Subject: Programmable quadcopter kit for school courses

Hello,

We supply schools with robotics courses. For next year we need a programmable training quadcopter kit. Pupils build and solder it, fly it by hand with live video from a forward camera, then program it. We expect to sell about 200 kits a year. School budgets are small, so cost matters a great deal.

Ready to fly, with its battery and propeller guards, it must fit a 400 x 400 x 120 mm storage box and weigh no more than 900 g. It should hover for 15 minutes without a payload. It must also lift 350 g: our grippers and sensor packs hang under the belly on two M3 screws 20 mm apart, and need 5 V at 0.5 A and two signal lines.

It will fly in halls and school yards, in wind up to 10 m/s and from -20 to +40 °C. Beginners bump into walls and land hard. The guards must keep the blades off walls in gentle bumps, and a flat drop from 100 mm with the payload must not break anything. Pupils must be able to see from a distance which way the craft points.

Between lessons the battery must be changed without tools. Our schools' chargers have XT60 and JST XH connectors. The USB socket and the flight log's memory card must be reachable with the craft closed. A broken guard has to be replaceable without soldering. The camera should tilt upwards by at least 25 degrees, set by hand.

Classrooms have screwdrivers, hex keys and soldering irons, and little else. Please send us a design with your reasons, and tell us plainly where it falls short.

Kind regards,
Course equipment purchasing

# The design

**What the brief asks of the structure**

- Weight: the pieces come to about 836 g and the wiring to some 15 g, so I reckon with 850 g. The craft weighs 0.85 × 9.81 = 8.3 N, and 1.2 × 9.81 = 11.8 N with the payload.
- Twist: one motor of an arm at full thrust and the other idle, with the opposite pair on the other arm, gives 9.5 N × 0.103 m = 0.98 N m between the arms.
- Hard landing: I take 250 N on a single foot, about 21 times the loaded weight.

**1. Five-inch propellers, because of the box**

Six-inch propellers hover on less power. With the same clearance to the body and the same guards, they would make the craft 417 mm wide, and the box allows 400. Propellers of 127 mm give 366 mm.

The motors are bought 2205 outrunners, which drive the propellers directly. At 2,300 rpm/V they give 0.00415 N m/A: 0.06 N m at 15 A, 0.11 N m at 27 A. Hovering should take about 0.02 N m, to be tested. Peak thrust is 4 × 9.5 = 38 N. The current limit sustains about 6 N a rotor, 24 N in all, or 2.0 times the loaded weight.

**2. Two straight arms, with the battery between them**

An X of four arms meets in the middle, where the battery should hang. I use an H: two tubes cross the body 170 mm apart, which leaves 160 mm between their faces. Flight controller and battery, with the gap between them, take 156 mm of that in one line.

Across the craft the motors stand 206 mm apart. The propeller discs then lie just outside the body in plan, so their air does not strike it.

Each arm is a 10 x 10 x 1.5 mm tube of aluminium 6063-T6. The rear arm has the larger holes: at its body screws, full thrust gives at most 9.5 N × 90 mm = 0.86 N m, about 13 MPa, while 6063-T6 yields at about 170 MPa. Strength does not set the size; the wiring does. Three motor leads side by side in their sleeve are 6.2 mm high, and the bore is 7 mm.

**3. A printed body closed by two plates**

A stack of plates on spacers would leave boards and wires open to pupils' fingers. An injection mould does not pay at 200 a year. The body is a printed PETG shell, 25 mm deep. A 2 mm top plate and a 3 mm lower deck close its front half to a box. PETG keeps its shape in a sun-heated craft, where PLA softens.

The plates are phenolic laminate. Carbon sheet is stiffer, but it costs more, conducts, and would screen the aerials. I estimate that 1 N m twists the body 0.9 degrees.

Four M3 x 35 bolts run from the deck through shell and top plate into brass inserts in two printed arches; the front pair also passes through the front arm. The inserts are drawn against the plate, not out of the plastic. The arches rise to 27 mm over the front half and slope away behind it, so the side view shows which end is the nose.

**4. Guards on the outside only**

A full ring round each propeller would run into the body, because its lower rail lies at the level of the top plate. Each guard therefore bends round the outer side, from straight ahead of or behind the motor. Links join front and rear guards along each side, and end rails join left and right guards across nose and tail.

Two rails, 37.5 mm apart, stand below and above the blades, with aluminium posts between them. The nearest post clears the blade tips by 10 mm. The rails are phenolic laminate, 7 x 2.5 mm; polycarbonate has about a third of its stiffness.

The lower guard is clamped under the motor. Its notches for the motor leads are open at the rim, so it comes off with the leads still soldered.

**5. A battery strapped up from below**

A closed bay needs a door or screws. Here the bay is open below, 37 mm wide for a 35 mm pack. One hook-and-loop strap pulls the pack against a 1 mm rubber pad under the top plate.

The pack is 14.8 V and 3.3 Ah. At 800 g hovering would take an estimated 160 W. At 850 g it takes 160 × (0.85 / 0.8)^1.5 = 175 W, so 0.85 × 48.8 Wh / 175 W = 0.24 h.

**6. Three feet**

Three feet stand firmly on any floor. The front feet are 81 mm apart, and the tail foot is 154 mm behind them. The tail leg is a swept blade 12 mm wide. At 250 N its bending stress is about 38 MPa, close to what printed PETG bears. The 100 mm drop brings 11.8 × 0.1 = 1.2 J; what force that puts on each foot has to be worked out before release, and the blade thickened if it is more than 250 N.

**7. Boards, plugs and leads**

- The speed controller, flight controller and video transmitter stand in one stack on a 30.5 mm square. The flight controller sits on silicone grommets.
- A tongue of the flight controller carries card, USB-C socket and payload socket to a notch in the right wall. The payload gets 5 V, 0.7 A and two signals.
- The flight controller's two sockets with battery voltage have 8 and 5 ways. No 5 V unit has a plug that fits them.
- Motor leads run inside the arms, sleeved at the slots. The rear ones go forward in ducts in the shell's walls, apart from the battery.
- An XT60 socket under the deck faces right and is the main isolation.

**8. A camera held by friction**

The camera turns on one M2 screw, from a level pad to a stop at 30 degrees. A wave washer presses with 30 N. At a friction of 0.2 and a 2 mm radius that holds 12 N mm; the 1.2 g camera needs under 0.1 N mm.

**Making**

- Routed phenolic laminate: top plate, deck, guards, links, end rails.
- Printed PETG: shell, arches, legs, socket holder, camera mount. Brass inserts are melted in with a soldering iron.
- Sawn and milled tube: both arms. The lower wall has 6 mm holes through which the motor screws' heads pass.
- Turned aluminium 6061-T6: eight posts.
- Cut rubber: the battery pad.
- FR4 circuit board: the flight controller.
- Bought: motors, propellers, battery, radios, speed controller, camera, flow sensor, connectors, screws.

**Assembly and service**

1. Melt in the inserts; fit tail leg, mount and camera to the shell.
2. Screw lower guards and motors to the arms, thread the leads, lay the arms in the shell and screw the rear one down.
3. Build the deck with front legs, power socket and speed controller, and screw it under the shell.
4. Solder the motor leads from above, while the speed controller is still uncovered.
5. Add flight controller, video transmitter and plugs.
6. Screw the arches to the top plate, close the body, and put in the four long bolts from below.
7. Fit posts, links, end rails and upper guards. Test before fitting the propellers.

**Check against the brief**

Two changes below, marked by "must", are still missing from the model that follows, and both hold up its release.

| Target | Verdict |
|---|---|
| 400 x 400 x 120 mm | Met: 330 x 366 x 102 mm |
| 900 g | About 850 g by estimate, before the fuse; to be weighed |
| 15 minutes' hover | Missed by estimate: about 14 at 850 g, see below; to be tested with the fuse fitted |
| 350 g payload | Met on thrust: it hangs 38 mm ahead of the middle, so the front pair bears about 6.5 N of the 11.8 N and sustains 12 N |
| Gripper screws, 5 V at 0.5 A, two signals | Met: M3 nuts 20 mm apart, 0.7 A |
| Wind 10 m/s; -20 to +40 °C | To be tested, above all the cold battery |
| Gentle bumps | Missed by estimate above 0.9 m/s on a single post, 0.8 m/s with the payload, see below; to be tested |
| 100 mm drop with payload | Not shown, see the tail leg in 6; to be tested |
| Direction seen from afar | To be tested |
| Battery change without tools | Met |
| XT60 and JST XH | Met: the pack has a plug of each |
| USB and card reachable | Met: both in the notch of the right wall |
| Guard change without soldering | Met |
| Camera tilt 25 degrees | Met: 30 degrees |
| Flown by hand with live video, then programmed | Open: handset and video screen are not in the model; whether the schools have them is a question to the buyer. The flight software for the kit's own board is still to be provided |
| Classroom tools | Met with what the kit brings: the nuts on the propellers and the board stack also need 8 and 5.5 mm spanners, and the deck's six press nuts a vice. Both spanners come with the kit, the smaller as a slim box spanner to pass the front arm, and the deck comes with its nuts pressed in |
| Low cost | Not costed: the price of a kit at 200 a year is needed before release |

**Where it is weak**

- I estimate that 37 N on one inner post would close a gap of 4 mm. That takes at least ½ × 37 × 0.004 = 0.07 J, which the craft carries at about 0.4 m/s. The gap is therefore 10 mm. It makes the guards 8.5% longer, which leaves them at least 37 / 4 / 1.085³ = 7.2 N/mm. So 72 N closes the gap and takes ½ × 72 × 0.01 = 0.36 J, which the craft carries at about 0.9 m/s. With the payload it is about 0.8 m/s. A faster bump on a single post reaches the blades. The buyer has yet to say how fast a gentle bump is; if it is faster than this, a wider gap or stiffer rails are needed. Bump tests have to show whether the laminate bears the 72 N, and whether the gap should grow further; the box has room for it.
- The guards alone would leave the space towards the nose and tail open to a thin pole. Two end rails across each end stop it, though the four add 21 g and the front ones show in the video. A pupil's hand still passes between two rails or from above, so the pupils' instructions have the motors disarmed at the handset whenever anyone is within reach.
- With the full payload, hover power rises to about 160 × (1.2 / 0.8)^1.5 = 294 W, which leaves some 8.5 minutes.
- The payload's mounting face is 30 mm above the floor. A deeper gripper needs a stand to take off from. The battery reaches 8 mm below that face and begins 9 mm behind the screws, so a longer gripper needs spacers.
- There is no main fuse, and the pack has no protection chip. The current limit and the plug are the safeguards. A short ahead of the speed controller can still start a fire: a main fuse must go in at the XT60 socket. It has to bear 55 A steadily and 108 A for 2 s, and to break the pack's short-circuit current. Its type is still to be worked out, and so is a place where its ends are covered and it leaves the belly free for the gripper.
- The hover time falls short by about a minute. 15 minutes allow 0.85 × 48.8 / 0.25 = 166 W, and so 0.8 × (166 / 160)^(2/3) = 0.82 kg. About 30 g must be saved, and the fuse's weight on top. Arms with 1 mm walls would save some 17 g, but they bring the tips of the long motor screws 0.5 mm nearer to the windings; where the rest can come from is still to be worked out.
- A short at the payload socket would pull the 5 V supply down in flight, and the craft could fall. A current-limiting switch on the flight controller therefore holds the payload's 5 V line to 1 A. Receiver, flow sensor and camera take 0.25 A and the 3.3 V regulator up to 0.6 A, which makes 1.85 A of the converter's 2 A. The switch may therefore pass 1.15 A at most, tolerance included; a type that keeps to this is still to be chosen. A shorted payload still stops working.

design.py (build123d, millimetres) builds the pieces and their assembly, and ends with product, the parts list, where each made piece names the folder of its shop programs. Its other words: bodies: what moves as one, the first standing still; joins: how the copies of a body hold; joints: a tree, each at 0 in the pose drawn; holds_by: the pair that keeps a setting, or hand, or load; stops: copies that meet at the end of a range; cables: drawn only; order: each copy with the way it comes from, and how far; show: about six seconds of the product at work; in_place: wound, tied or threaded where it sits; carries: the load of its use; yearly: how many are made in a year; spec: the ratings, loads, sizes and flows of such a product; drives: what moves each axis; tools: tool points with their payload; balances: it walks, flies, swims or balances. Part 1 of 2:

FILE: design.py
"""Training quadcopter: an H frame of two tubes under a laminate plate, a printed shell and guards all round. The nose points to -x."""
import math
from functools import cache

from build123d import *


# Rotors
MOTOR_X, MOTOR_Y = 85, 103
CORNERS = {"front left": (-1, -1), "front right": (-1, 1), "rear right": (1, 1), "rear left": (1, -1)}
SIDES = (-1, 1)
PROP_D, HUB_D, HUB_H, BLADES = 127, 13, 6, 3
BLADE_ROOT = [  # radius; leading edge across and up; trailing edge across and up; thickness
    (4, 3.2, 4.8, -3.2, 1.6, 2), (11.5, 7, 6.2, -7, 0.2, 1.8), (19, 10.8, 6.6, -8.6, -2.1, 1.6)]
BLADE = [BLADE_ROOT[-1], (30, 9.9, 5.7, -4.4, -1.3, 1.3), (45, 7.7, 3.7, -2, -0.2, 1), (63.3, 5, 2, -0.5, 0.4, 0.7)]

# Screw holes
M3, M3_CLEAR, M3_WIDE, INSERT_D, PRESS_NUT_HOLE = 3, 3.2, 3.4, 4, 4.2
LONG_INSERT, SHORT_INSERT, TAPPING_L, TAPPING_PILOT, WAVE_T = 6, 4, 9.5, 1.7, 0.5
MOUTH = 0.3  # lead-in of the holes for inserts

# Arms
ARM, ARM_WALL, ARM_R, ARM_L, ARM_Z = 10, 1.5, 0.5, 230, 48
ARM_TOP, ARM_MID = ARM_Z + ARM, ARM_Z + ARM / 2
LEAD_SLOT_H, LEAD_SLOT_R = 6.4, 1.6  # ways for the motor leads
LEAD_IN = (MOTOR_Y - 20, 12)  # middle and length of the slot beside each motor
LEAD_OUT_FRONT, LEAD_OUT_REAR = (29.5, 8), (21.5, 6)  # and of the slots inside the shell
ACCESS_D, LOCK_WASHER_D, LOCK_WASHER_T = 6, 5.5, 0.5  # the motor screws pass the lower wall and clamp the upper one
REAR_SCREW_Y = 13  # the rear arm's screws pass its upper wall and clamp the lower one to the shell
LEAD_INSIDE, LEAD_CROSSING, BEND, SLEEVE_T, SLEEVE_TAIL = 2.3, (MOTOR_Y - 14, MOTOR_Y - 25), 5.7, 0.2, 6  # the leads' way into the tube, their bends and sleeves
LANE_Y, TUNNEL_Y, LEAD_TURN_Z = 27.3, 20.9, ARM_Z - 0.5  # and where they leave the front and the rear arm

# Top plate
PLATE_T, NOSE_X, TAIL_X = 2, -97, 97.5
PLATE_TOP = ARM_TOP + PLATE_T
FLANK = [(-68, 38, 15), (-56, 41, 20), (-27, 41, 25), (-5, 27.3, 25), (70, 21.5, 8)]  # x, y, corner radius
PLATE_NOSE = [(-86.5, 12, 3), (-90, 16, 2), (NOSE_X, 16, 1.5), (NOSE_X, 38, 4)]
PLATE_TAIL = [(78, 33, 5), (90, 33, 5), (TAIL_X, 25, 6)]
SIDE_WINDOWS = [[(-72.5, 30.5), (-51, 30.5), (-51, 38), (-58, 38), (-72.5, 33.5)], [(-42, 30.5), (-18.5, 30.5), (-18.5, 33), (-28, 38), (-42, 38)]]
CROSS_X, CROSS_L, CROSS_W, CROSS_BAR = (-59, 58), 34, 29, 4.5
CHEVRON_X, CHEVRON_PITCH, CHEVRONS, CHEVRON_HALF, CHEVRON_SWEEP, CHEVRON_W = -15.5, 7.8, 7, 13, 3, 3
WAIST_SLOT = (32.5, 19.5, 16, 2.5)  # x, y, length, width; the battery's strap passes here
WINDOW_R = 1.1  # corners that the cutter leaves
ARCH_Y, ARCH_SCREW_X, BODY_BOLT_X = 22.5, -76.5, -31  # the line of the arches' inserts; a third lies over the front arm
ARCH_INSERTS = (-MOTOR_X, ARCH_SCREW_X, BODY_BOLT_X)
PLATE_SCREWS = [(-76, 33), (MOTOR_X - 9, 23), (MOTOR_X + 9, 23)]

# Shell
SHELL_Z, WALL, LIP, LIP_H, LIP_X, FIT = 33, 2.4, 1.3, 1.75, (-68, 66), 0.3
SHELL_TAIL = [(77, 31, 5), (91, 31, 5), (TAIL_X, 25, 6)]
CHIN_Y, CHIN_Z, WING_Z, CHIN_R, CHIN_BLEND = 25.5, 42, 47, 1.5, 6
LOUVRE_X, LOUVRE_PITCH, LOUVRES, LOUVRE_Z, LOUVRE_L, LOUVRE_W, LOUVRE_DEPTH, LOUVRE_SLANT = 11.5, 5, 10, 47.5, 20, 2.4, 0.7, 30
BOSS_D, BOSS_H, BOSS_TAPER, BOSS_LEAN = 8, 9, 9, (-4.3, 4.3)
SADDLE_Y = (18, 23.5)  # inner faces of the front and rear saddles
TAIL_NOTCH_Y, TAIL_NOTCH = 27, (5, 12, 4.5)
BAY_X, BAY_Y, BAY_LEAD_IN, BULKHEAD_T = (-32, 78.5), 18.5, (1, 3), 2  # the battery's bay is open below; the thick walls beside it take the twist between the arms
PLUG_WINDOW, WEB_NOTCH = (21, 36), (33.5, 7, 46.5)  # in the bulkhead: width and sill at the plugs; y, width and sill at the aerials
DUCT = [(MOTOR_X, TUNNEL_Y), (60, TUNNEL_Y), (-36, 28.3)]  # the rear motor leads lie in each side wall, apart from the battery
DUCT_W, DUCT_MOUTH, DUCT_Z = 2.1, 1.5, (35.5, 44)  # they are pressed up into it through its narrow mouth
STRAP_WAY_Y, STRAP_RELIEF_Z, LEAD_POCKET_Y = 20, 46, 19.2
PORT_Z, PORT_PLAY = 40, 0.75  # the flight controller's sockets stand in a notch of the right wall
LEDGE_W, LEDGE_OUT, LEDGE_LAND, LEDGE_DROP, LEDGE_Z = 16, 7, 3, 12.5, ARM_TOP - 1

# Arches
ARCH_IN, RIB_T, RIB_DEPTH, WEB_W, SILL_H, FLANGE_W, FLANGE_H, ARCH_BOSS_D = 19, 3.5, 3, 2.5, 5, 7.2, 3, 7
ARCH_BOW = [(-96.5, 3), (-87.5, 14), (-72.5, 22), (-52.5, 26), (-35.5, 27), (-26, 25.3)]  # x, height
ARCH_END, ARCH_NODE, WEB_TOPS, ARCH_NOTCH, ARCH_EDGE_R, ARCH_END_R = (21, 5), (-47, 3.5), [(-68, 21), (-33, 25)], (6, 2.4), 1, 3

# Guards
RAIL_W, RAIL_T, RAIL_R, RAIL_END_R, POST_D, POST_L, TIP_GAP = 7, 2.5, 15, 1.5, 6, 35, 10
GUARD = PROP_D / 2 + TIP_GAP + POST_D / 2  # from a motor to the rails' middle line, an octagon
GUARD_CORNER = GUARD * math.tan(math.radians(22.5))
OUTER_POST_X, LINK_Y, SEAT_D, SEAT_RELIEF = 58, 139.5, 29, 7
GUARD_POSTS = [(GUARD, 0), (OUTER_POST_X - MOTOR_X, GUARD)]  # inner and outer, from the motor
POST_THREAD, POST_DRILL, POST_CHAMFER = 7.5, 10, 0.3
SEAT_Z = ARM_TOP + RAIL_T
UPPER_Z = SEAT_Z + POST_L + RAIL_T
LEAD_X, LEAD_Y, LEAD_PITCH, LEAD_D = 6.3, 6.4, 2, 1.8  # where the three leads leave a motor
LEAD_NOTCH, LEAD_NOTCH_R = 3.6, 0.8  # open to the seat's rim, so that a guard is changed with the leads in place

# Motor 2205: M3 holes on a 16 x 19 cross, M5 propeller shaft
MOTOR_HOLES_ALONG, MOTOR_HOLES_ACROSS = 16, 19
BELL_D, BASE_D, BASE_H, RING_Z, RING_H, RING_T, CAP_H, PROP_SEAT_D, MOTOR_H, STUD_D, STUD_L = 27.9, 25.6, 3.5, 5, 9.5, 1, 1.7, 11, 17.2, 5, 13
STATOR_D, STATOR_Z, STATOR_H, TEETH, TOOTH_W, POLES, AIR_GAP, TUBE_D, TUBE_H = 22, 7, 5, 12, 1.6, 14, 0.25, 9.4, 13.8
SHAFT_D, BEARING_D, BEARING_W, BEARING_RACE, BEARING_Z, CLIP_Z, CLIP_T = 3, 8, 4, 4.6, (1.4, 9.8), 0.8, 0.6  # bearings 693
PROP_Z = SEAT_Z + MOTOR_H

# Lower deck
DECK_T, DECK_TOP = 3, SHELL_Z
DECK_Z = DECK_TOP - DECK_T
DECK = [(-72, 9, 3), (-93, 9, 1), (-93, 18, 3), (-89, 26, 3), (-81, 26, 2), (-81, 37, 4), (-25, 37, 6), (-15, 29, 3), (-24, 19.5, 3), (-32.5, 19.5, 2)]
DECK_SCREW, FLOW_SLOT = (BODY_BOLT_X, 33.5), (-67, -32.5, 8, 3.2)  # the slot's x, y, length, width
PAYLOAD_NUT = (-38, 10)  # two M3 nuts for a gripper

# Battery: it is strapped up against the top plate
BATTERY_L, BATTERY_W, BATTERY_H, BATTERY_R, BUFFER = 106, 35, 35, 3, (3, 7, 24)
PAD_L, PAD_W, PAD_T = 102, 33, 1
BATTERY_FRONT, BATTERY_Z = BAY_X[0] + BUFFER[0], ARM_TOP - PAD_T - BATTERY_H
BATTERY_X, PAD_X = BATTERY_FRONT + BATTERY_L / 2, BAY_X[1] - 0.5 - PAD_L / 2
BATTERY_LEADS, BATTERY_LEAD_Z = (2.5, 6.5), 25.5  # the main leads leave the side of its end cap, so far behind its front
BALANCE_WAYS, BALANCE_D, BALANCE_PITCH, BALANCE_BEND, BALANCE_X, BALANCE_PLUG = 5, 1.3, 1.4, 4, 44, (7.5, 14.8, 4.1)  # JST XH; its lead lies under the strap
STRAP_W, STRAP_T, STRAP_Y, STRAP_LAP = 15, 1.5, 18.5, 28

# Legs: the root, then the front and the rear edge of the blade, from the root's top face
LEG_R, LEG_EDGE = 1.5, 0.5
TAIL_LEG_X, TAIL_LEG_W, TAIL_LEG_BLEND = 81, 12, 4  # the blade bears 250 N on its foot
TENON_L, TENON_H, TAIL_LEG_COLLAR, TAIL_SCREW_Z = 10, 12, (-1.2, 16.5, 2), 6  # its tenon stands in the shell's tail
TAIL_BLADE = dict(front=[(0, -TAIL_LEG_COLLAR[2]), (6, -18), (22, -SHELL_Z + 3)], sole=(29, 35), rear=[(33, -SHELL_Z + 4.5), (15.5, -16.5), (TENON_L + 1, -TAIL_LEG_COLLAR[2])])
FRONT_LEG_AT, FRONT_LEG_W, FRONT_LEG_ROOT, FRONT_LEG_SCREWS = (-41, 20), 7, (16.5, 8), (3.5, 13)
FRONT_BLADE = dict(front=[(6, -8), (11, -18), (16, -DECK_Z + 4)], sole=(17.5, 23.5), rear=[(23, -DECK_Z + 5), (19, -16), (16.5, -8)])

# Camera and its mount
FOOT_X, FOOT_W, FOOT_T, FOOT_R, FOOT_SCREW = (-105.5, -93.2), LEDGE_W - 2 * FIT, 3.2, 4, (-99.5, -4)
CAMERA, CAMERA_L, CAMERA_HEEL, CAMERA_UNDER, CAMERA_PIVOT_X, CAMERA_TILT = 7, 3.5, 5, 1.8, -98.5, 30  # its width and height; ahead of, behind and under the pivot
LENS_D, LENS_L, EAR_T, EAR_R = 5, 1, 2, 3.2
CAMERA_RISE = CAMERA_HEEL * math.sin(math.radians(CAMERA_TILT)) + CAMERA_UNDER * math.cos(math.radians(CAMERA_TILT))  # the heel meets the foot at full tilt
CAMERA_Y, CAMERA_Z = FOOT_W / 2 - EAR_T - CAMERA / 2, LEDGE_Z + FOOT_T + CAMERA_RISE

# Board stack on the 30.5 mm M3 pattern
STACK_X, STACK_PITCH, BOARD, BOARD_T, GROMMET_HOLE, GROMMET_D, GROMMET_LOW, GROMMET_HIGH, PRESS_NUT_H, SPACER_H, VTX_T = -60, 30.5, 38, 1.6, 4, 6, 1.5, 3, 1.5, 3, 1
BOARD_R = (BOARD - STACK_PITCH) / 2
STACK_HOLES = [(i * STACK_PITCH / 2, j * STACK_PITCH / 2) for i in SIDES for j in SIDES]
ESC_Z = DECK_TOP + PRESS_NUT_H + GROMMET_LOW
FC_Z = ESC_Z + BOARD_T + 2 * GROMMET_HIGH
VTX_Z = FC_Z + BOARD_T + GROMMET_LOW + SPACER_H
ESC_PADS, ESC_PAD_Y, ESC_WING, POWER_PAD = (5.5, 8.5, 11.5), 20.8, 22.5, (-20.5, 4)
SH_H, SH_BACK, SH_MOUTH, SH_POCKET, SH_OUT, SH_INSET = 2.9, 1.7, 2.6, 3, 2, 3.4  # JST SH side-entry sockets and plugs
PLUG_GRIP = 0.04  # a plug is this much thicker than its socket's mouth
SH_AT = BOARD / 2 - SH_INSET
TONGUE_W, TONGUE_Y, TONGUE_R = 19, 41.5, 1  # it carries card, USB and payload socket out to the right wall
TONGUE_X = (BOARD - TONGUE_W) / 2
FC_SOCKETS = {  # ways, x, y, the way the mouth faces; all stand on top, and the two that carry battery voltage each have a size of their own
    "speed controller": (8, SH_AT, -4.5, 0), "video": (5, SH_AT, 6, 0), "receiver": (4, 7.9, -SH_AT, 270),
    "camera": (3, -8.3, -SH_AT, 270), "flow": (4, -0.4, -SH_AT, 270), "payload": (4, TONGUE_X - 4.5, TONGUE_Y - SH_INSET, 90)}
SH_WAYS = sorted({ways for ways, *_ in FC_SOCKETS.values()})
USB_AT, CARD_AT = (TONGUE_X + 4.7, TONGUE_Y - 2.7), (TONGUE_X, TONGUE_Y - 8.8)
USB_SOCKET = (8.9, 7.4, 3.2)  # USB-C; its mouth stands 1 beyond the tongue
CARD_W, CARD_L, CARD_T, CARD_OUT, CARD_SOCKET = 11, 15, 0.8, 1.7, (13.9, 16, 1.7)  # microSD, push-push: a push throws the card 4 further out
RECEIVER_AT, FLOW_AT, AERIAL_AT, CAPACITOR_AT, TAPE_T = (-54, -29.5), (-60, -21), (-22, 30.5), (-89.5, -5.5), 1
CAPACITOR_TAPE, CAPACITOR_TAPE_Y = (5, 8), -13  # it holds the can to the deck's left prong

# Power inlet: an XT60E flange socket in a holder under the deck, facing right
XT60_W, XT60_H, XT60_NOSE, XT60_GRIP, XT60_BODY, XT60_CUP, XT60_PINS = 16, 8, 7, 14, 10, (4.4, 3), 7.2
XT60_FLANGE, XT60_SCREWS, HOLDER_T, HOLDER_SCREWS = (34, 16, 2), 25, 8, 26
XT60_AT = (-63, 36.5, DECK_Z - 1 - XT60_FLANGE[1] / 2)  # the middle of the flange's back
POWER_D = 3.5

UP, DOWN = (Align.CENTER, Align.CENTER, Align.MIN), (Align.CENTER, Align.CENTER, Align.MAX)


def rounded(corners):
    """A sketch through corners (x, y, radius)."""
    with BuildSketch() as sketch:
        with BuildLine():
            Polyline([c[:2] for c in corners], close=True)
        make_face()
        for x, y, r in corners:
            if r:
                fillet(sketch.vertices().sort_by_distance((x, y, 0))[0], r)
    face = sketch.sketch.face()
    return Sketch([face if face.normal_at().Z > 0 else -face])


def both_sides(half):
    """Corners of the +y half, and their mirror images."""
    return half + [(x, -y, r) for x, y, r in reversed(half)]


def pairs(points):
    return [(x, side * y) for x, y in points for side in SIDES]


def duct_y(x):
    """The middle of the slanted part of the right duct."""
    (x1, y1), (x2, y2) = DUCT[1:]
    return y1 + (y2 - y1) * (x - x1) / (x2 - x1)


def rail(points, radius=RAIL_R, width=RAIL_W):
    """A band with round ends along a line with rounded bends."""
    with BuildSketch() as band:
        with BuildLine():
            FilletPolyline(points, radius=radius)
            offset(amount=width / 2, side=Side.BOTH)
        make_face()
    face = band.sketch.face()
    return Sketch([face if face.normal_at().Z > 0 else -face])


def cross_windows():
    """Four triangles between two crossed bars."""
    slant = math.degrees(math.atan2(CROSS_W, CROSS_L))
    with BuildSketch() as windows:
        Rectangle(CROSS_L, CROSS_W)
        for side in SIDES:
            Rectangle(2 * CROSS_L, CROSS_BAR, rotation=side * slant, mode=Mode.SUBTRACT)
        fillet(windows.vertices(), WINDOW_R)
    return windows.sketch


# Routed plates


def make_top_plate():
    chevron = rail([(-CHEVRON_SWEEP, -CHEVRON_HALF), (0.5, 0), (-CHEVRON_SWEEP, CHEVRON_HALF)], 10, CHEVRON_W)
    outline, cross = rounded(both_sides(PLATE_NOSE + FLANK + PLATE_TAIL)), cross_windows()
    sides = [rounded([(x, side * y, WINDOW_R) for x, y in window]) for window in SIDE_WINDOWS for side in SIDES]
    with BuildPart() as plate:
        with BuildSketch():
            add(outline)
            add(sides, mode=Mode.SUBTRACT)
            with Locations([(x, 0) for x in CROSS_X]):
                add(cross, mode=Mode.SUBTRACT)
            with Locations([(CHEVRON_X + k * CHEVRON_PITCH, 0) for k in range(CHEVRONS)]):
                add(chevron, mode=Mode.SUBTRACT)
            with Locations(pairs([WAIST_SLOT[:2]])):
                SlotOverall(*WAIST_SLOT[2:], mode=Mode.SUBTRACT)
        extrude(amount=PLATE_T)
        with Locations(pairs(PLATE_SCREWS + [(x, ARCH_Y) for x in ARCH_INSERTS])):
            Hole(M3_WIDE / 2)
    return plate.part


def make_lower_deck():
    outline = rounded(both_sides(DECK))
    with BuildPart() as deck:
        with BuildSketch():
            add(outline)
            with Locations(FLOW_SLOT[:2]):
                SlotOverall(*FLOW_SLOT[2:], mode=Mode.SUBTRACT)  # for the flow sensor's plug and harness
        extrude(amount=DECK_T)
        with Locations(ARM_BOLTS, BODY_BOLTS, DECK_SCREWS, FRONT_LEG_HOLES, HOLDER_HOLES, AERIAL_AT):
            Hole(M3_WIDE / 2)
        with Locations(PRESS_NUTS):
            Hole(PRESS_NUT_HOLE / 2)
    return deck.part


def make_battery_pad():
    cross = cross_windows()
    with BuildPart() as pad:
        with BuildSketch():
            RectangleRounded(PAD_L, PAD_W, 3)
            with Locations((CROSS_X[1] - PAD_X, 0)):  # the top plate's rear windows stay open
                add(cross, mode=Mode.SUBTRACT)
        extrude(amount=PAD_T)
    return pad.part


def guard_bow():
    band_ = rail([GUARD_POSTS[0], (GUARD, GUARD_CORNER), (GUARD_CORNER, GUARD), GUARD_POSTS[1]])
    with BuildSketch() as bow:
        add(band_)
        with Locations(GUARD_POSTS[0]):  # it ends square at the inner post
            RectangleRounded(RAIL_W, RAIL_W, RAIL_END_R)
    return bow.sketch


def make_upper_guard():
    bow = guard_bow()
    with BuildPart() as guard:
        extrude(bow, amount=RAIL_T)
        with Locations(GUARD_POSTS):
            Hole(M3_CLEAR / 2)
    return guard.part


def make_lower_guard():
    bow = guard_bow()
    with BuildPart() as guard:
        with BuildSketch() as outline:
            add(bow)
            Circle(SEAT_D / 2)
            for x, y in GUARD_POSTS:  # a strut from the motor seat to each post
                with Locations((x / 2, y / 2)):
                    Rectangle(math.hypot(x, y), RAIL_W, rotation=math.degrees(math.atan2(y, x)))
            crotches = [v for v in outline.vertices() if abs(math.hypot(v.X, v.Y) - SEAT_D / 2) < 0.01 and (v.X > 0 or v.Y > 1)]
            crotches += [outline.face().inner_wires()[0].vertices().sort_by_distance((*post, 0))[0] for post in GUARD_POSTS]
            fillet(crotches, 2)
            with Locations([(side * LEAD_X, LEAD_PITCH - LEAD_Y - SEAT_D / 2) for side in SIDES]):  # for the motor leads, either way up
                SlotCenterToCenter(SEAT_D, LEAD_NOTCH, rotation=90, mode=Mode.SUBTRACT)
            fillet([v for v in outline.vertices() if v.Y < -LEAD_Y and abs(abs(abs(v.X) - LEAD_X) - LEAD_NOTCH / 2) < 0.01], LEAD_NOTCH_R)
            Circle(SEAT_RELIEF / 2, mode=Mode.SUBTRACT)
        extrude(amount=RAIL_T)
        with Locations(GUARD_POSTS, motor_holes()):
            Hole(M3_CLEAR / 2)
    return guard.part


def make_guard_link():
    depth = MOTOR_Y + GUARD - LINK_Y  # its flanks run at 45 degrees
    band = rail([(-OUTER_POST_X, 0), (depth - OUTER_POST_X, -depth), (OUTER_POST_X - depth, -depth), (OUTER_POST_X, 0)])
    with BuildPart() as link:
        extrude(band, amount=RAIL_T)
        with Locations([(side * OUTER_POST_X, 0) for side in SIDES]):
            Hole(M3_CLEAR / 2)
    return link.part


def make_end_rail():
    """It joins the left and right guards across the nose or the tail."""
    with BuildPart() as end:
        with BuildSketch():
            RectangleRounded(RAIL_W, 2 * MOTOR_Y + RAIL_W, RAIL_END_R)
        extrude(amount=RAIL_T)
        with Locations([(0, side * MOTOR_Y) for side in SIDES]):
            Hole(M3_CLEAR / 2)
    return end.part


def motor_holes():
    return [(0, side * MOTOR_HOLES_ALONG / 2) for side in SIDES] + [(side * MOTOR_HOLES_ACROSS / 2, 0) for side in SIDES]


# Turned posts


def post(length):
    with BuildPart() as part:
        Cylinder(POST_D / 2, length, align=UP)
        chamfer(part.edges().filter_by(GeomType.CIRCLE), POST_CHAMFER)
        with Locations(Plane.XY.offset(length), Plane.XY.rotated((180, 0, 0))):
            Cylinder(M3 / 2, POST_THREAD, align=DOWN, mode=Mode.SUBTRACT)  # M3
            Cylinder(1.25, POST_DRILL, align=DOWN, mode=Mode.SUBTRACT)
    return part.part


def make_guard_post():
    return post(POST_L)


# Arms, along y about their own middle


def arm(holes):
    seats = pairs([(0, MOTOR_Y + side * MOTOR_HOLES_ALONG / 2) for side in SIDES])
    with BuildPart() as tube:
        with BuildSketch(Plane.XZ):
            RectangleRounded(ARM, ARM, ARM_R)
            Rectangle(ARM - 2 * ARM_WALL, ARM - 2 * ARM_WALL, mode=Mode.SUBTRACT)
        extrude(amount=ARM_L / 2, both=True)
        with Locations(seats + pairs(holes)):
            Hole(M3_CLEAR / 2)
        with Locations(seats):
            Cylinder(ACCESS_D / 2, ARM, align=DOWN, mode=Mode.SUBTRACT)
        with BuildSketch(Plane.YZ):
            with Locations([(side * LEAD_IN[0], 0) for side in SIDES]):
                RectangleRounded(LEAD_IN[1], LEAD_SLOT_H, LEAD_SLOT_R)
        extrude(amount=ARM, mode=Mode.SUBTRACT)
    return tube.part


def make_front_arm():
    tube = arm([(0, ARCH_Y)])
    with BuildPart() as front:
        add(tube)
        with BuildSketch(Plane.YZ):
            with Locations([(side * LEAD_OUT_FRONT[0], 0) for side in SIDES]):
                RectangleRounded(LEAD_OUT_FRONT[1], LEAD_SLOT_H, LEAD_SLOT_R)
        extrude(amount=ARM, mode=Mode.SUBTRACT)
    return front.part


def make_rear_arm():
    tube = arm([(0, REAR_SCREW_Y)])
    with BuildPart() as rear:
        add(tube)
        with BuildSketch():
            with Locations(pairs([(0, LEAD_OUT_REAR[0])])):
                RectangleRounded(LEAD_SLOT_H, LEAD_OUT_REAR[1], LEAD_SLOT_R)
        extrude(amount=-ARM, mode=Mode.SUBTRACT)
        with Locations(pairs([(0, REAR_SCREW_Y)])):
            Cylinder(ACCESS_D / 2, ARM, align=UP, mode=Mode.SUBTRACT)
    return rear.part


# Printed pieces


def louvres(outside):
    """The slanted grooves in both flanks, at an even depth under the outline."""
    with BuildPart() as grooves:
        with BuildSketch(Plane.XZ):
            with Locations([(LOUVRE_X + k * LOUVRE_PITCH, LOUVRE_Z) for k in range(LOUVRES)]):
                SlotOverall(LOUVRE_L, LOUVRE_W, rotation=90 + LOUVRE_SLANT)
        extrude(amount=50, both=True)
        with BuildSketch():
            add(outside)
            offset(amount=-LOUVRE_DEPTH)
        extrude(amount=ARM_TOP, mode=Mode.SUBTRACT)
    return grooves.part


def shell_rooms(outside):
    """In plan: the boards' room, a pocket in each shoulder, the battery's bay with the strap's ways, and a pocket for the leads under each side of the rear arm."""
    shoulder = [(x, duct_y(x) - DUCT_W / 2) for x in (BAY_X[0], FLANK[3][0])] + [(x, PLATE_NOSE[-1][1] + BOSS_D) for x in (FLANK[3][0], BAY_X[0])]
    shoulders = [rounded([(x, side * y, 0) for x, y in shoulder]) for side in SIDES]
    with BuildSketch() as open_:
        with Locations((BAY_X[0] - BULKHEAD_T, 0)):
            Rectangle(100, 100, align=(Align.MAX, Align.CENTER))
        for side in SIDES:
            with Locations((-MOTOR_X + ARM / 2, side * SADDLE_Y[0])):
                Rectangle(30, 40, align=(Align.MAX, Align.MIN if side > 0 else Align.MAX), mode=Mode.SUBTRACT)
        add(shoulders)
    with BuildSketch() as rooms:
        add(outside)
        offset(amount=-WALL)
        add(open_.sketch, mode=Mode.INTERSECT)
        with Locations((sum(BAY_X) / 2, 0)):
            Rectangle(BAY_X[1] - BAY_X[0], 2 * BAY_Y)
        with Locations((WAIST_SLOT[0], 0)):
            RectangleRounded(WAIST_SLOT[2] + 1, 2 * STRAP_WAY_Y, 1)
        with Locations(pairs([(MOTOR_X, (LEAD_POCKET_Y + SADDLE_Y[1]) / 2)])):
            Rectangle(ARM - 1, SADDLE_Y[1] - LEAD_POCKET_Y)
    return rooms.sketch


def beside_chin():
    """What is cut from the nose: the chin is narrower than the wings that hold the arm."""
    wing_y, back = PLATE_NOSE[-1][1], -MOTOR_X + WALL
    half = [(CHIN_Y, SHELL_Z, 0), (CHIN_Y, CHIN_Z, CHIN_BLEND), (wing_y, WING_Z, 0), (2 * wing_y - CHIN_Y, 2 * WING_Z - CHIN_Z, 0)]
    profile = rounded(half + [(-y, z, r) for y, z, r in reversed(half)])
    with BuildPart() as chin:
        extrude(Plane.YZ.offset(back) * profile, amount=NOSE_X - back)
        fillet(chin.faces().sort_by(Axis.X)[0].edges().filter_by(Axis.Y, reverse=True), CHIN_R)
    with BuildPart() as cheeks:
        with Locations((back, 0, SHELL_Z)):
            Box(back - NOSE_X, 100, WING_Z - SHELL_Z, align=(Align.MAX, Align.CENTER, Align.MIN))
        add(chin.part, mode=Mode.SUBTRACT)
    return cheeks.part


def make_shell():
    """Built in place. The arms lie in its saddles and the top plate inside its lips; plate and deck close its front half to a box."""
    outside = rounded(both_sides([PLATE_NOSE[-1]] + [(x, y + LIP + FIT, r) for x, y, r in FLANK] + SHELL_TAIL))
    plate = rounded(both_sides(PLATE_NOSE + FLANK + PLATE_TAIL))
    floor, top, saddle = Plane.XY.offset(SHELL_Z), Plane.XY.offset(ARM_TOP), ARM / 2 + FIT
    grooves, rooms, cheeks, (lead_out, lead_up) = louvres(outside), shell_rooms(outside), beside_chin(), BAY_LEAD_IN
    ducts, mouths = ([rail([(x, side * y) for x, y in DUCT], 100, width) for side in SIDES] for width in (DUCT_W, DUCT_MOUTH))
    with BuildPart() as shell:
        with BuildSketch(floor):
            add(outside)
        extrude(amount=ARM_TOP - SHELL_Z)
        add(cheeks, mode=Mode.SUBTRACT)
        with BuildSketch(floor):
            add(rooms)
        extrude(amount=ARM_TOP - SHELL_Z, mode=Mode.SUBTRACT)
        with Locations((MOTOR_X, 0, ARM_Z)):  # the tail is solid only up to the rear arm
            Box(TAIL_X - WALL - MOTOR_X, 2 * PLATE_SCREWS[2][1] - BOSS_D, ARM, align=(Align.MIN, Align.CENTER, Align.MIN), mode=Mode.SUBTRACT)
        with BuildSketch(top):  # lips
            add(outside)
            add(offset(plate, FIT, mode=Mode.PRIVATE), mode=Mode.SUBTRACT)
            with Locations((sum(LIP_X) / 2, 0)):
                Rectangle(LIP_X[1] - LIP_X[0], 100, mode=Mode.INTERSECT)
        extrude(amount=LIP_H)
        for side, (x, y) in zip(SIDES, pairs(PLATE_SCREWS[:1])):  # hanging bosses, tapered into the wall
            with Locations((x, y, ARM_TOP)):
                Cylinder(BOSS_D / 2, BOSS_H, align=DOWN)
            with BuildSketch(top.offset(-BOSS_H)):
                with Locations((x, y)):
                    Circle(BOSS_D / 2)
            with BuildSketch(top.offset(-BOSS_H - BOSS_TAPER)):
                with Locations((x + BOSS_LEAN[0], y + side * BOSS_LEAN[1])):
                    Circle(0.6)
            loft()
        with Locations(upright(BODY_BOLTS, SHELL_Z)):  # columns round the body bolts
            Cylinder(BOSS_D / 2 - 0.1, ARM_TOP - SHELL_Z, align=UP)
        with Locations(upright(DECK_SCREWS, SHELL_Z)):
            Cylinder(BOSS_D / 2, BOSS_H, align=UP)
        with Locations((BAY_X[0], 0, PLUG_WINDOW[1])):  # a finger reaches the stack's rear plugs from the empty bay
            Box(2 * BULKHEAD_T, PLUG_WINDOW[0], ARM_TOP, align=(Align.MAX, Align.CENTER, Align.MIN), mode=Mode.SUBTRACT)
        with Locations(upright(pairs([(BAY_X[0], WEB_NOTCH[0])]), WEB_NOTCH[2])):
            Box(2 * BULKHEAD_T, WEB_NOTCH[1], ARM_TOP, align=(Align.MAX, Align.CENTER, Align.MIN), mode=Mode.SUBTRACT)
        with Locations((WAIST_SLOT[0], 0, STRAP_RELIEF_Z)):  # room for the strap under the plate's slots
            Box(WAIST_SLOT[2] + 1, 2 * WAIST_SLOT[1] + WAIST_SLOT[3], ARM_TOP, align=UP, mode=Mode.SUBTRACT)
        with BuildSketch(Plane.YZ.offset(BAY_X[0])):  # the bay's lead-ins
            with Locations((0, SHELL_Z)):
                Polygon((-BAY_Y - lead_out, 0), (BAY_Y + lead_out, 0), (BAY_Y, lead_up), (-BAY_Y, lead_up), align=None)
        extrude(amount=WAIST_SLOT[0] - BAY_X[0], mode=Mode.SUBTRACT)
        with BuildSketch(Plane.XZ):
            with Locations((BAY_X[1], SHELL_Z)):
                Polygon((0, 0), (lead_out, 0), (0, lead_up), align=None)
        extrude(amount=BAY_Y - lead_out, both=True, mode=Mode.SUBTRACT)
        with BuildSketch(Plane.XY.offset(DUCT_Z[0])):
            add(ducts)
        extrude(amount=DUCT_Z[1] - DUCT_Z[0], mode=Mode.SUBTRACT)
        with BuildSketch(floor):
            add(mouths)
        extrude(amount=DUCT_Z[0] - SHELL_Z, mode=Mode.SUBTRACT)
        with Locations((TAIL_LEG_X + TENON_L, 0, SHELL_Z)):  # mortise; the screw draws the tenon against its rear face
            Box(TENON_L + FIT, TAIL_LEG_W + FIT, ARM_Z - SHELL_Z, align=(Align.MAX, Align.CENTER, Align.MIN), mode=Mode.SUBTRACT)
        with Locations(Location((TAIL_X, 0, SHELL_Z + TAIL_SCREW_Z), (0, 90, 0))):
            Hole(M3_WIDE / 2, TAIL_X - TAIL_LEG_X - TENON_L)
        with BuildSketch(Plane.XZ):  # ledge for the camera mount
            Polygon((NOSE_X + 1, LEDGE_Z), (NOSE_X - LEDGE_OUT, LEDGE_Z), (NOSE_X - LEDGE_OUT, LEDGE_Z - LEDGE_LAND), (NOSE_X, LEDGE_Z - LEDGE_DROP), (NOSE_X + 1, LEDGE_Z - LEDGE_DROP), align=None)
        extrude(amount=LEDGE_W / 2 - 1, both=True)
        with Locations((NOSE_X, 0, LEDGE_Z)):
            Box(3 * WALL, LEDGE_W, 5, align=UP, mode=Mode.SUBTRACT)
        with Locations((*FOOT_SCREW, LEDGE_Z)):
            Hole(TAPPING_PILOT / 2, TAPPING_L - FOOT_T + 0.6)
        with BuildSketch(Plane.XZ):  # saddles, with a lead-in
            with Locations([(side * MOTOR_X, ARM_Z) for side in SIDES]):
                Polygon((-saddle, 0), (saddle, 0), (saddle, ARM - 0.4), (saddle + 0.4, ARM), (-saddle - 0.4, ARM), (-saddle, ARM - 0.4), align=None)
        extrude(amount=50, both=True, mode=Mode.SUBTRACT)
        with Locations(upright(pairs([(MOTOR_X, TAIL_NOTCH_Y)]), SHELL_Z)):  # notches under the rear saddles
            Box(*TAIL_NOTCH, align=UP, mode=Mode.SUBTRACT)
        add(grooves, mode=Mode.SUBTRACT)
        with Locations((STACK_X + TONGUE_X, TONGUE_Y, PORT_Z)):
            Box(TONGUE_W + 2 * PORT_PLAY, 3 * WALL, ARM_TOP, align=UP, mode=Mode.SUBTRACT)
        with Locations(upright(pairs(PLATE_SCREWS), ARM_TOP), upright(REAR_ARM_SCREWS, ARM_Z), hanging(DECK_SCREWS, SHELL_Z)):
            CounterSinkHole(INSERT_D / 2, INSERT_D / 2 + MOUTH, LONG_INSERT + 1.5, 90)
        with Locations(upright(ARM_BOLTS + BODY_BOLTS, ARM_TOP)):
            Hole(M3_WIDE / 2, ARM_TOP - SHELL_Z)
    return shell.part


@cache
def make_right_arch():
    """Built in place along x and y; its sill lies on z = 0."""
    inner = Plane.XZ.offset(-ARCH_IN)
    with BuildPart() as arch:
        with BuildSketch(inner) as profile:
            with BuildLine():
                Spline(ARCH_BOW)
                Polyline(ARCH_BOW[-1], ARCH_END, (ARCH_END[0], 0), (ARCH_BOW[0][0], 0), ARCH_BOW[0])
            make_face()
            fillet(profile.vertices().sort_by_distance((*ARCH_END, 0))[0], ARCH_END_R)
        extrude(amount=-RIB_T)
        fillet([e for e in arch.faces().sort_by(Axis.Y)[-1].edges() if e.center().Z > ARCH_END[1]], ARCH_EDGE_R)
        with BuildSketch(inner) as windows:
            add(offset(profile.sketch_local, -RIB_DEPTH, mode=Mode.PRIVATE))
            Rectangle(300, 2 * SILL_H, mode=Mode.SUBTRACT)
            for x, z in WEB_TOPS:
                with Locations(ARCH_NODE):
                    Rectangle(40, WEB_W, rotation=math.degrees(math.atan2(z - ARCH_NODE[1], x - ARCH_NODE[0])), align=(Align.MIN, Align.CENTER), mode=Mode.SUBTRACT)
        extrude(amount=-RIB_T, mode=Mode.SUBTRACT)
        with BuildSketch(Plane.YZ.offset(ARCH_BOW[0][0])) as flange:
            with Locations((ARCH_IN, 0)):
                Rectangle(FLANGE_W, FLANGE_H, align=(Align.MIN, Align.MIN))
            fillet(flange.vertices().group_by(Axis.X)[-1].sort_by(Axis.Y)[-1], 1.2)
        extrude(amount=ARCH_END[0] - ARCH_BOW[0][0])
        with BuildSketch():
            with Locations(((ARCH_SCREW_X - MOTOR_X) / 2, ARCH_Y)):
                SlotCenterToCenter(ARCH_SCREW_X + MOTOR_X, ARCH_BOSS_D - 0.2)
            with Locations((BODY_BOLT_X, ARCH_Y)):
                Circle(ARCH_BOSS_D / 2 - 0.1)
        extrude(amount=SILL_H)
        with Locations(hanging([(x, ARCH_Y) for x in ARCH_INSERTS], 0)):
            CounterSinkHole(INSERT_D / 2, INSERT_D / 2 + MOUTH, SHORT_INSERT, 90)
            Hole(M3_CLEAR / 2, SILL_H)
        with Locations(Location((ARCH_NOTCH[0], ARCH_IN + FLANGE_W, 0.6), (-90, 0, 0))):
            Hole(ARCH_NOTCH[1] / 2, 3)
    return arch.part


def make_left_arch():
    right = make_right_arch()
    with BuildPart() as arch:
        add(mirror(right, Plane.XZ, mode=Mode.PRIVATE))
    return arch.part


def blade(height, front, sole, rear):
    """The lines of a leg's swept blade, from its front edge round the sole to its rear edge."""
    with BuildLine() as lines:
        ThreePointArc(front)
        Polyline(front[-1], (sole[0], -height), (sole[1], -height), rear[0])
        ThreePointArc(rear)
    return lines.line


def make_tail_leg():
    """The top of its collar lies on z = 0, and the front of its tenon on x = 0."""
    (ahead, behind, thick), front, rear = TAIL_LEG_COLLAR, TAIL_BLADE["front"][0], TAIL_BLADE["rear"][-1]
    with BuildPart() as leg:
        with BuildSketch(Plane.XZ) as side:
            with BuildLine():
                Polyline(rear, (behind, -thick), (behind, 0), (TENON_L, 0), (TENON_L, TENON_H), (0, TENON_H), (0, 0), (ahead, 0), (ahead, -thick / 2), front)
                add(blade(SHELL_Z, **TAIL_BLADE))
            make_face()
            fillet(side.vertices().sort_by_distance((*rear, 0))[0], TAIL_LEG_BLEND)
            fillet(side.vertices().group_by(Axis.Y)[0], LEG_R)
            chamfer(side.vertices().group_by(Axis.Y)[-1], 1)
        extrude(amount=TAIL_LEG_W / 2, both=True)
        chamfer([e for face in leg.faces().filter_by(Axis.Y) for e in face.edges()], LEG_EDGE)
        with Locations(Location((TENON_L, 0, TAIL_SCREW_Z), (0, 90, 0))):
            CounterSinkHole(INSERT_D / 2, INSERT_D / 2 + MOUTH, LONG_INSERT + 0.6, 90)
    return leg.part


def make_front_leg():
    """A swept blade under a root bar, whose top face lies on z = 0."""
    length, thick = FRONT_LEG_ROOT
    with BuildPart() as leg:
        with BuildSketch(Plane.XZ) as side:
            with BuildLine():
                Polyline(FRONT_BLADE["rear"][-1], (length, 0), (0, 0), (0, -thick), FRONT_BLADE["front"][0])
                add(blade(DECK_Z, **FRONT_BLADE))
            make_face()
            fillet(side.vertices().group_by(Axis.Y)[0] + [side.vertices().sort_by_distance((0, -thick, 0))[0]], LEG_R)
        extrude(amount=FRONT_LEG_W / 2, both=True)
        chamfer([e for face in leg.faces().filter_by(Axis.Y) for e in face.edges()], LEG_EDGE)
        with Locations([(x, 0) for x in FRONT_LEG_SCREWS]):
            CounterSinkHole(INSERT_D / 2, INSERT_D / 2 + MOUTH, LONG_INSERT + 0.6, 90)
    return leg.part


def make_socket_holder():
    """About the power socket's axis, which is y; the flange lies on y = 0."""
    (width, height, _), top = XT60_FLANGE, DECK_Z - XT60_AT[2]
    with BuildPart() as holder:
        with BuildSketch(Plane.XZ) as face:
            with Locations((0, top)):
                Rectangle(width, top + height / 2, align=(Align.CENTER, Align.MAX))
            fillet(face.vertices().group_by(Axis.Y)[0], 3)
            RectangleRounded(XT60_W + 2 * FIT, XT60_H + 2 * FIT, 0.5, mode=Mode.SUBTRACT)
        extrude(amount=HOLDER_T)
        chamfer(holder.faces().sort_by(Axis.Y)[-1].inner_wires()[0].edges(), MOUTH)
        with Locations([Location((side * XT60_SCREWS / 2, 0, 0), (-90, 0, 0)) for side in SIDES], [Location((side * HOLDER_SCREWS / 2, -HOLDER_T / 2, top)) for side in SIDES]):
            CounterSinkHole(INSERT_D / 2, INSERT_D / 2 + MOUTH, SHORT_INSERT + 1.6, 90)
    return holder.part


def make_camera_mount():
    """Built in place along x and y; its foot lies on z = 0."""
    pivot = (CAMERA_PIVOT_X, FOOT_T + CAMERA_RISE)
    foot = rounded(both_sides([(FOOT_X[0], FOOT_W / 2, FOOT_R), (FOOT_X[1], FOOT_W / 2, 1)]))
    with BuildPart() as mount:
        extrude(foot, amount=FOOT_T)
        fillet(mount.faces().sort_by(Axis.Z)[-1].edges(), 0.8)
        with BuildSketch(Plane.XZ.offset(-FOOT_W / 2)):  # the ear
            with Locations(pivot):
                Circle(EAR_R)
            Polygon((pivot[0] - EAR_R, FOOT_T / 2), (pivot[0] + EAR_R, FOOT_T / 2), (pivot[0] + EAR_R, pivot[1]), (pivot[0] - EAR_R, pivot[1]), align=None)
            with Locations(pivot):
                Circle(1.1, mode=Mode.SUBTRACT)
        extrude(amount=EAR_T)
        with Locations((CAMERA_PIVOT_X - CAMERA_L + 1.5, CAMERA_Y, FOOT_T)):  # the camera rests level on this pad
            Box(2, 4, CAMERA_RISE - CAMERA_UNDER, align=UP)
        with Locations((*FOOT_SCREW, FOOT_T)):
            Hole(1.2)
    return mount.part


# The bought motor, its base on z = 0


def make_motor_base():
    with BuildPart() as base:
        Cylinder(BASE_D / 2, BASE_H, align=UP)
        chamfer(base.edges().filter_by(GeomType.CIRCLE), 0.4)
        with BuildSketch():  # air windows between four spokes
            Circle(BASE_D / 2 - 1.1)
            Circle(TUBE_D / 2 + 1, mode=Mode.SUBTRACT)
            Rectangle(BASE_D, 5.6, mode=Mode.SUBTRACT)
            Rectangle(5.6, BASE_D, mode=Mode.SUBTRACT)
        extrude(amount=BASE_H, mode=Mode.SUBTRACT)
        Cylinder(TUBE_D / 2, TUBE_H, align=UP)
        Cylinder(BEARING_D / 2 - 0.7, TUBE_H, align=UP, mode=Mode.SUBTRACT)
        Cylinder(BEARING_D / 2, BEARING_Z[0] + BEARING_W, align=UP, mode=Mode.SUBTRACT)
        with Locations((0, 0, BEARING_Z[1])):
            Cylinder(BEARING_D / 2, BEARING_W, align=UP, mode=Mode.SUBTRACT)
        with Locations(motor_holes()):
            Cylinder(M3 / 2, BASE_H, align=UP, mode=Mode.SUBTRACT)
    return base.part


@cache
def make_motor_stator():
    with BuildPart() as stator:
        with BuildSketch(Plane.XY.offset(STATOR_Z)):
            Circle(STATOR_D / 2)
            Circle(STATOR_D / 2 - 0.8, mode=Mode.SUBTRACT)
            with PolarLocations(STATOR_D / 2, TEETH, 180 / TEETH):
                Rectangle(3, 1.4, mode=Mode.SUBTRACT)
            with PolarLocations(STATOR_D / 4 + 2, TEETH):
                Rectangle(STATOR_D / 2 - 5, TOOTH_W)
            Circle(TUBE_D / 2 + 1.2)
            Circle(TUBE_D / 2, mode=Mode.SUBTRACT)
        extrude(amount=STATOR_H)
    return stator.part


def make_motor_windings():
    low = STATOR_Z - 2.3
    with BuildPart() as coils:
        for k in range(TEETH):
            plane = Plane.YZ.rotated((0, 0, k * 360 / TEETH)).offset(6.5)
            with BuildSketch(plane):
                with Locations((0, STATOR_Z + STATOR_H / 2)):
                    RectangleRounded(3.3, STATOR_H + 3.6, 1.4)
                    Rectangle(TOOTH_W, STATOR_H, mode=Mode.SUBTRACT)
            extrude(amount=3.4)
        with BuildSketch(Plane.XY.offset(low)):  # the phase connections under the coils
            Circle(STATOR_D / 2)
            Circle(7, mode=Mode.SUBTRACT)
        extrude(amount=1)
    return coils.part


def ring(outside, inside, height, z=0):
    with BuildPart() as part:
        with BuildSketch(Plane.XY.offset(z)):
            Circle(outside / 2)
            Circle(inside / 2, mode=Mode.SUBTRACT)
        extrude(amount=height)
    return part.part


def make_bearing_outer():
    return ring(BEARING_D, BEARING_RACE + 0.1, BEARING_W)


def make_bearing_inner():
    return ring(BEARING_RACE, SHAFT_D, BEARING_W)


def make_motor_ring():
    return ring(BELL_D, BELL_D - 2 * RING_T, RING_H, RING_Z)


def make_motor_magnets():
    with BuildPart() as magnets:
        with BuildSketch(Plane.XY.offset(STATOR_Z - 0.5)):
            Circle(BELL_D / 2 - RING_T)
            Circle(STATOR_D / 2 + AIR_GAP, mode=Mode.SUBTRACT)
            with PolarLocations(STATOR_D / 2, POLES):
                Rectangle(3, 0.9, mode=Mode.SUBTRACT)
        extrude(amount=STATOR_H + 1)
    return magnets.part


def make_motor_cap():
    z, r = RING_Z + RING_H, BELL_D / 2
    with BuildPart() as cap:
        with BuildSketch(Plane.XZ):
            Polygon((SHAFT_D / 2, TUBE_H), (BEARING_RACE / 2, TUBE_H), (BEARING_RACE / 2, z), (r, z), (r, z + 0.5), (r - 1.5, z + CAP_H), (PROP_SEAT_D / 2 + 1, z + CAP_H),
                    (PROP_SEAT_D / 2, MOTOR_H), (SHAFT_D / 2, MOTOR_H), align=None)
        revolve(axis=Axis.Z)
        with BuildSketch(Plane.XY.offset(z)) as windows:
            Circle(r - 2.2)
            Circle(PROP_SEAT_D / 2 + 1.5, mode=Mode.SUBTRACT)
            for k in range(3):
                Rectangle(BELL_D, 2.6, rotation=60 * k, mode=Mode.SUBTRACT)
            fillet(windows.vertices(), 1)
        extrude(amount=CAP_H, mode=Mode.SUBTRACT)
    return cap.part


def make_motor_shaft():
    top = MOTOR_H + STUD_L
    with BuildPart() as shaft:
        with BuildSketch(Plane.XZ):
            Polygon((0, 0.2), (SHAFT_D / 2, 0.2), (SHAFT_D / 2, CLIP_Z - 0.05), (1.15, CLIP_Z - 0.05), (1.15, CLIP_Z + CLIP_T), (SHAFT_D / 2, CLIP_Z + CLIP_T), (SHAFT_D / 2, MOTOR_H),
                    (STUD_D / 2, MOTOR_H), (STUD_D / 2, top - 0.5), (STUD_D / 2 - 0.5, top), (1, top), (1, top - 6), (0, top - 6), align=None)
        revolve(axis=Axis.Z)
    return shaft.part


def make_motor_clip():
    with BuildPart() as clip:
        with BuildSketch(Plane.XY.offset(CLIP_Z)):
            Circle(BEARING_RACE / 2)
            Circle(1.15, mode=Mode.SUBTRACT)
            Rectangle(3, 1.9, align=(Align.MIN, Align.CENTER), mode=Mode.SUBTRACT)
        extrude(amount=CLIP_T)
    return clip.part

# Bought propellers


def aerofoil(radius, lead_y, lead_z, trail_y, trail_z, thick):
    a, b = Vector(radius, lead_y, lead_z), Vector(radius, trail_y, trail_z)
    up = Vector(1, 0, 0).cross(a - b).normalized()
    at = lambda share, rise: a + (b - a) * share + up * rise * thick
    back = Edge.make_spline([at(0, 0.15), at(0.12, 0.7), at(0.35, 1), at(0.7, 0.7), at(1, 0.1)], parameters=[0, 0.13, 0.36, 0.7, 1])
    face = Edge.make_spline([at(1, -0.1), at(0.6, 0.05), at(0.2, -0.1), at(0, -0.15)], parameters=[0, 0.4, 0.8, 1])
    return Wire([back, Edge.make_line(back @ 1, face @ 0), face, Edge.make_line(face @ 1, back @ 0)])


@cache
def make_propeller_ccw():
    root, outer = (Solid.make_loft([aerofoil(*row) for row in rows]) for rows in (BLADE_ROOT, BLADE))
    blade = root.fuse(outer)
    with BuildPart() as propeller:
        Cylinder(HUB_D / 2, HUB_H, align=UP)
        chamfer(propeller.edges().filter_by(GeomType.CIRCLE), 0.3)
        with PolarLocations(0, BLADES, 180):
            add(blade)
        Hole(STUD_D / 2 + 0.025)
    return propeller.part


def make_propeller_cw():
    other = make_propeller_ccw()
    with BuildPart() as propeller:
        add(mirror(other, Plane.XZ, mode=Mode.PRIVATE))
    return propeller.part




def make_camera():
    """About its pivot, looking to -x."""
    axis = CAMERA / 2 - CAMERA_UNDER - 0.3  # of the lens
    with BuildPart() as camera:
        with BuildSketch(Plane.XZ) as side:
            with Locations(((CAMERA_HEEL - CAMERA_L) / 2, CAMERA / 2 - CAMERA_UNDER)):
                Rectangle(CAMERA_L + CAMERA_HEEL, CAMERA)
            fillet(side.vertices().group_by(Axis.Y)[-1], 2.8)
        extrude(amount=CAMERA / 2, both=True)
        fillet(camera.faces().sort_by(Axis.Y)[0].edges(), 0.8)
        with BuildSketch(Plane.YZ.offset(-CAMERA_L + 2)):
            with Locations((0, axis)):
                Circle(LENS_D / 2)
        extrude(amount=-LENS_L - 2)
        with Locations(Location((-CAMERA_L - LENS_L, 0, axis), (0, -90, 0))):
            CounterSinkHole(0.8, 1.6, 1.2, counter_sink_angle=110)
        with Locations(Location((0, CAMERA / 2, 0), (-90, 0, 0))):
            Hole(1, 4.5)  # M2
    return camera.part


def socket(ways):
    """JST SH, side entry; the mouth faces +x."""
    with BuildPart() as part:
        with Locations(((SH_MOUTH - SH_BACK) / 2, 0)):
            Box(SH_MOUTH + SH_BACK, ways + 2, SH_H, align=UP)
        with Locations((SH_MOUTH - SH_POCKET / 2, 0, SH_H / 2)):
            Box(SH_POCKET, ways + 0.8, 1.9, mode=Mode.SUBTRACT)
    return part.part


def plug(ways):
    """JST SH, as it sits in its socket."""
    with BuildPart() as part:
        with Locations((SH_MOUTH - SH_POCKET / 2, 0, SH_H / 2)):
            Box(SH_POCKET, ways + 0.8, 1.9 + PLUG_GRIP)
        with Locations((SH_MOUTH + SH_OUT / 2, 0, SH_H / 2)):
            Box(SH_OUT, ways + 2, 2.5)
    return part.part


def make_card_socket():
    """Open towards -y."""
    with BuildPart() as part:
        Box(*CARD_SOCKET, align=UP)
        with Locations((0, -CARD_SOCKET[1] / 2 - CARD_OUT, CARD_SOCKET[2] / 2)):
            Box(CARD_W, CARD_L, CARD_T, align=(Align.CENTER, Align.MIN, Align.CENTER), mode=Mode.SUBTRACT)
    return part.part


def make_usb_socket():
    """Open towards +y."""
    width, length, height = USB_SOCKET
    with BuildPart() as part:
        with BuildSketch(Plane.XZ):
            with Locations((0, height / 2)):
                RectangleRounded(width, height, 1.2)
        extrude(amount=length / 2, both=True)
        with BuildSketch(Plane.XZ.offset(-length / 2)):
            with Locations((0, height / 2)):
                RectangleRounded(width - 0.6, height - 0.6, 0.9)
                Rectangle(6.7, 0.7, mode=Mode.SUBTRACT)  # the contacts' tongue
        extrude(amount=length - 1, mode=Mode.SUBTRACT)
    return part.part


def make_memory_card():
    """As it sits in its socket."""
    with BuildPart() as card:
        with BuildSketch(Plane.XY.offset(CARD_SOCKET[2] / 2)):
            with Locations((0, (CARD_L - CARD_SOCKET[1]) / 2 - CARD_OUT)):
                RectangleRounded(CARD_W, CARD_L, 0.8)
        extrude(amount=(CARD_T + PLUG_GRIP) / 2, both=True)
    return card.part


def make_flight_controller():
    half = BOARD / 2
    outline = rounded([(-half, -half, BOARD_R), (half, -half, BOARD_R), (half, TONGUE_Y, TONGUE_R), (half - TONGUE_W, TONGUE_Y, TONGUE_R), (half - TONGUE_W, half, TONGUE_R), (-half, half, BOARD_R)])
    with BuildPart() as board:
        extrude(outline, amount=BOARD_T)
        with Locations(STACK_HOLES):
            Hole(GROMMET_HOLE / 2)
    return board.part


def make_speed_controller():
    ways, x, y, _ = FC_SOCKETS["speed controller"]
    signal = socket(ways)
    with BuildPart() as esc:
        with BuildSketch():
            RectangleRounded(BOARD, BOARD, BOARD_R)
            RectangleRounded(2 * ESC_PADS[-1] + 3.4, 2 * ESC_WING, 1)
            with Locations((POWER_PAD[0] + 1, 0)):
                RectangleRounded(9, 15, 1.5)
        extrude(amount=BOARD_T)
        with Locations(STACK_HOLES):
            Hole(GROMMET_HOLE / 2)
        with Locations([(0, side * 13.5, BOARD_T) for side in SIDES]), GridLocations(3.8, 4.4, 6, 2):  # 24 transistors
            Box(3.3, 3.3, 1, align=UP)
        with Locations((-1, 0, BOARD_T)), GridLocations(2.6, 4.4, 7, 3):  # ceramic capacitors
            Box(1.6, 3.2, 1.3, align=UP)
        with GridLocations(16, 14, 2, 2):  # one processor a channel
            Box(5, 5, 0.9, align=DOWN)
        with Locations([(i * x, side * ESC_PAD_Y, BOARD_T) for x in ESC_PADS for i in SIDES for side in SIDES]):  # tinned motor pads
            Box(2.2, 3, 0.4, align=UP)
        with Locations((x, y, BOARD_T)):
            add(signal)
    return esc.part


def make_video_transmitter():
    ways, x, y, _ = FC_SOCKETS["video"]
    signal = socket(ways)
    with BuildPart() as vtx:
        with BuildSketch():
            RectangleRounded(BOARD - 2, BOARD - 2, BOARD_R - 1)
        extrude(amount=VTX_T)
        with Locations(STACK_HOLES):
            Hole(M3_CLEAR / 2)
        with Locations((-1, -1, VTX_T)):
            Box(22, 20, 2.2, align=UP)  # screen
        with Locations((7, 14, VTX_T)):
            Cylinder(1.2, 2, align=UP)  # U.FL aerial socket
        with Locations((x, y, VTX_T)):
            add(signal)
    return vtx.part


def make_video_aerial():
    with BuildPart() as aerial:
        Cylinder(2.5, 3, align=UP)
        Cylinder(M3_WIDE / 2, 26, align=DOWN)
        fillet(aerial.edges().group_by(Axis.Z)[0], 1.2)
        with Locations((0, 0, -DECK_T)):  # a rubber barb catches under the deck
            Cone(M3_WIDE / 2, M3_WIDE / 2 + 0.5, 2, align=DOWN)
    return aerial.part


def make_receiver():
    with BuildPart() as receiver:
        with BuildSketch():
            RectangleRounded(18, 11, 1)
        extrude(amount=3)
        for x, side in ((4.5, -1), (7.5, 1)):  # two whips, 90 degrees apart
            with Locations(Location((x, -4.5, 2), (0, side * 45, 0))):
                Cylinder(0.6, 29, align=UP)
    return receiver.part


def make_flow_sensor():
    with BuildPart() as sensor:
        with BuildSketch():
            RectangleRounded(22, 11, 1)
        extrude(amount=-2.5)
        with Locations((-3, 0, -2.5)):
            Cylinder(3, 2.5, align=DOWN)  # lens
        with Locations((6, 0, -2.5)):
            Box(4.5, 2.5, 1.2, align=DOWN)  # rangefinder
    return sensor.part


def make_foam_tape():
    with BuildPart() as tape:
        Box(16, 10, TAPE_T, align=UP)
    return tape.part


def make_capacitor_tape():
    with BuildPart() as tape:
        Box(*CAPACITOR_TAPE, TAPE_T, align=UP)
    return tape.part


def make_foam_strip():
    """The battery's front buffer, on the bulkhead."""
    with BuildPart() as strip:
        Box(*BUFFER, align=(Align.MIN, Align.CENTER, Align.MAX))
    return strip.part


def make_capacitor():
    """The can lies along -y; its legs rest on the power tab, at z = 0."""
    with BuildPart() as capacitor:
        with BuildSketch(Plane.XZ):
            with Locations((0, 0.3)):
                Circle(4)
        extrude(amount=11.5)
        fillet(capacitor.edges().filter_by(GeomType.CIRCLE), 0.5)
        for x, y in ((1.75, -CAPACITOR_AT[1] - POWER_PAD[1]), (-1.75, POWER_PAD[1] - CAPACITOR_AT[1])):
            with BuildLine() as way:
                FilletPolyline((x, -1, 0.3), (x, y, 0.3), (8, y, 0.3), radius=1)
            with BuildSketch(Plane((x, -1, 0.3), z_dir=(0, 1, 0))):
                Circle(0.3)
            sweep(path=way.line)
    return capacitor.part


def xt60_section(width, height):
    """The keyed outline: two corners are cut off."""
    w, h, cut = width / 2, height / 2, height / 3.5
    return rounded([(-w, -h, 0.5), (w - cut, -h, 0), (w, cut - h, 0), (w, h - cut, 0), (w - cut, h, 0), (-w, h, 0.5)])


def make_power_socket():
    """XT60E; the mouth faces +y, and the back of the flange lies on y = 0."""
    outside, pocket = xt60_section(XT60_W, XT60_H), xt60_section(XT60_W - 2, XT60_H - 2)
    width, height, thick = XT60_FLANGE
    with BuildPart() as part:
        with BuildSketch(Plane.XZ):
            RectangleRounded(width, height, 3)
            with GridLocations(XT60_SCREWS, 0, 2, 1):
                Circle(M3_CLEAR / 2, mode=Mode.SUBTRACT)
        extrude(amount=-thick)
        extrude(Plane.XZ * outside, amount=XT60_BODY)
        with BuildSketch(Plane.XZ.offset(XT60_BODY)):  # solder cups
            with GridLocations(XT60_PINS, 0, 2, 1):
                Circle(XT60_CUP[0] / 2)
        extrude(amount=XT60_CUP[1])
        extrude(Plane.XZ.offset(-thick) * pocket, amount=XT60_NOSE, mode=Mode.SUBTRACT)
    return part.part


def make_power_plug():
    """As it sits in its socket."""
    outside, nose = xt60_section(XT60_W, XT60_H), xt60_section(XT60_W - 2, XT60_H - 2 + PLUG_GRIP)
    mouth = Plane.XZ.offset(-XT60_FLANGE[2])
    with BuildPart() as part:
        extrude(mouth * outside, amount=-XT60_GRIP)
        extrude(mouth * nose, amount=XT60_NOSE)
    return part.part
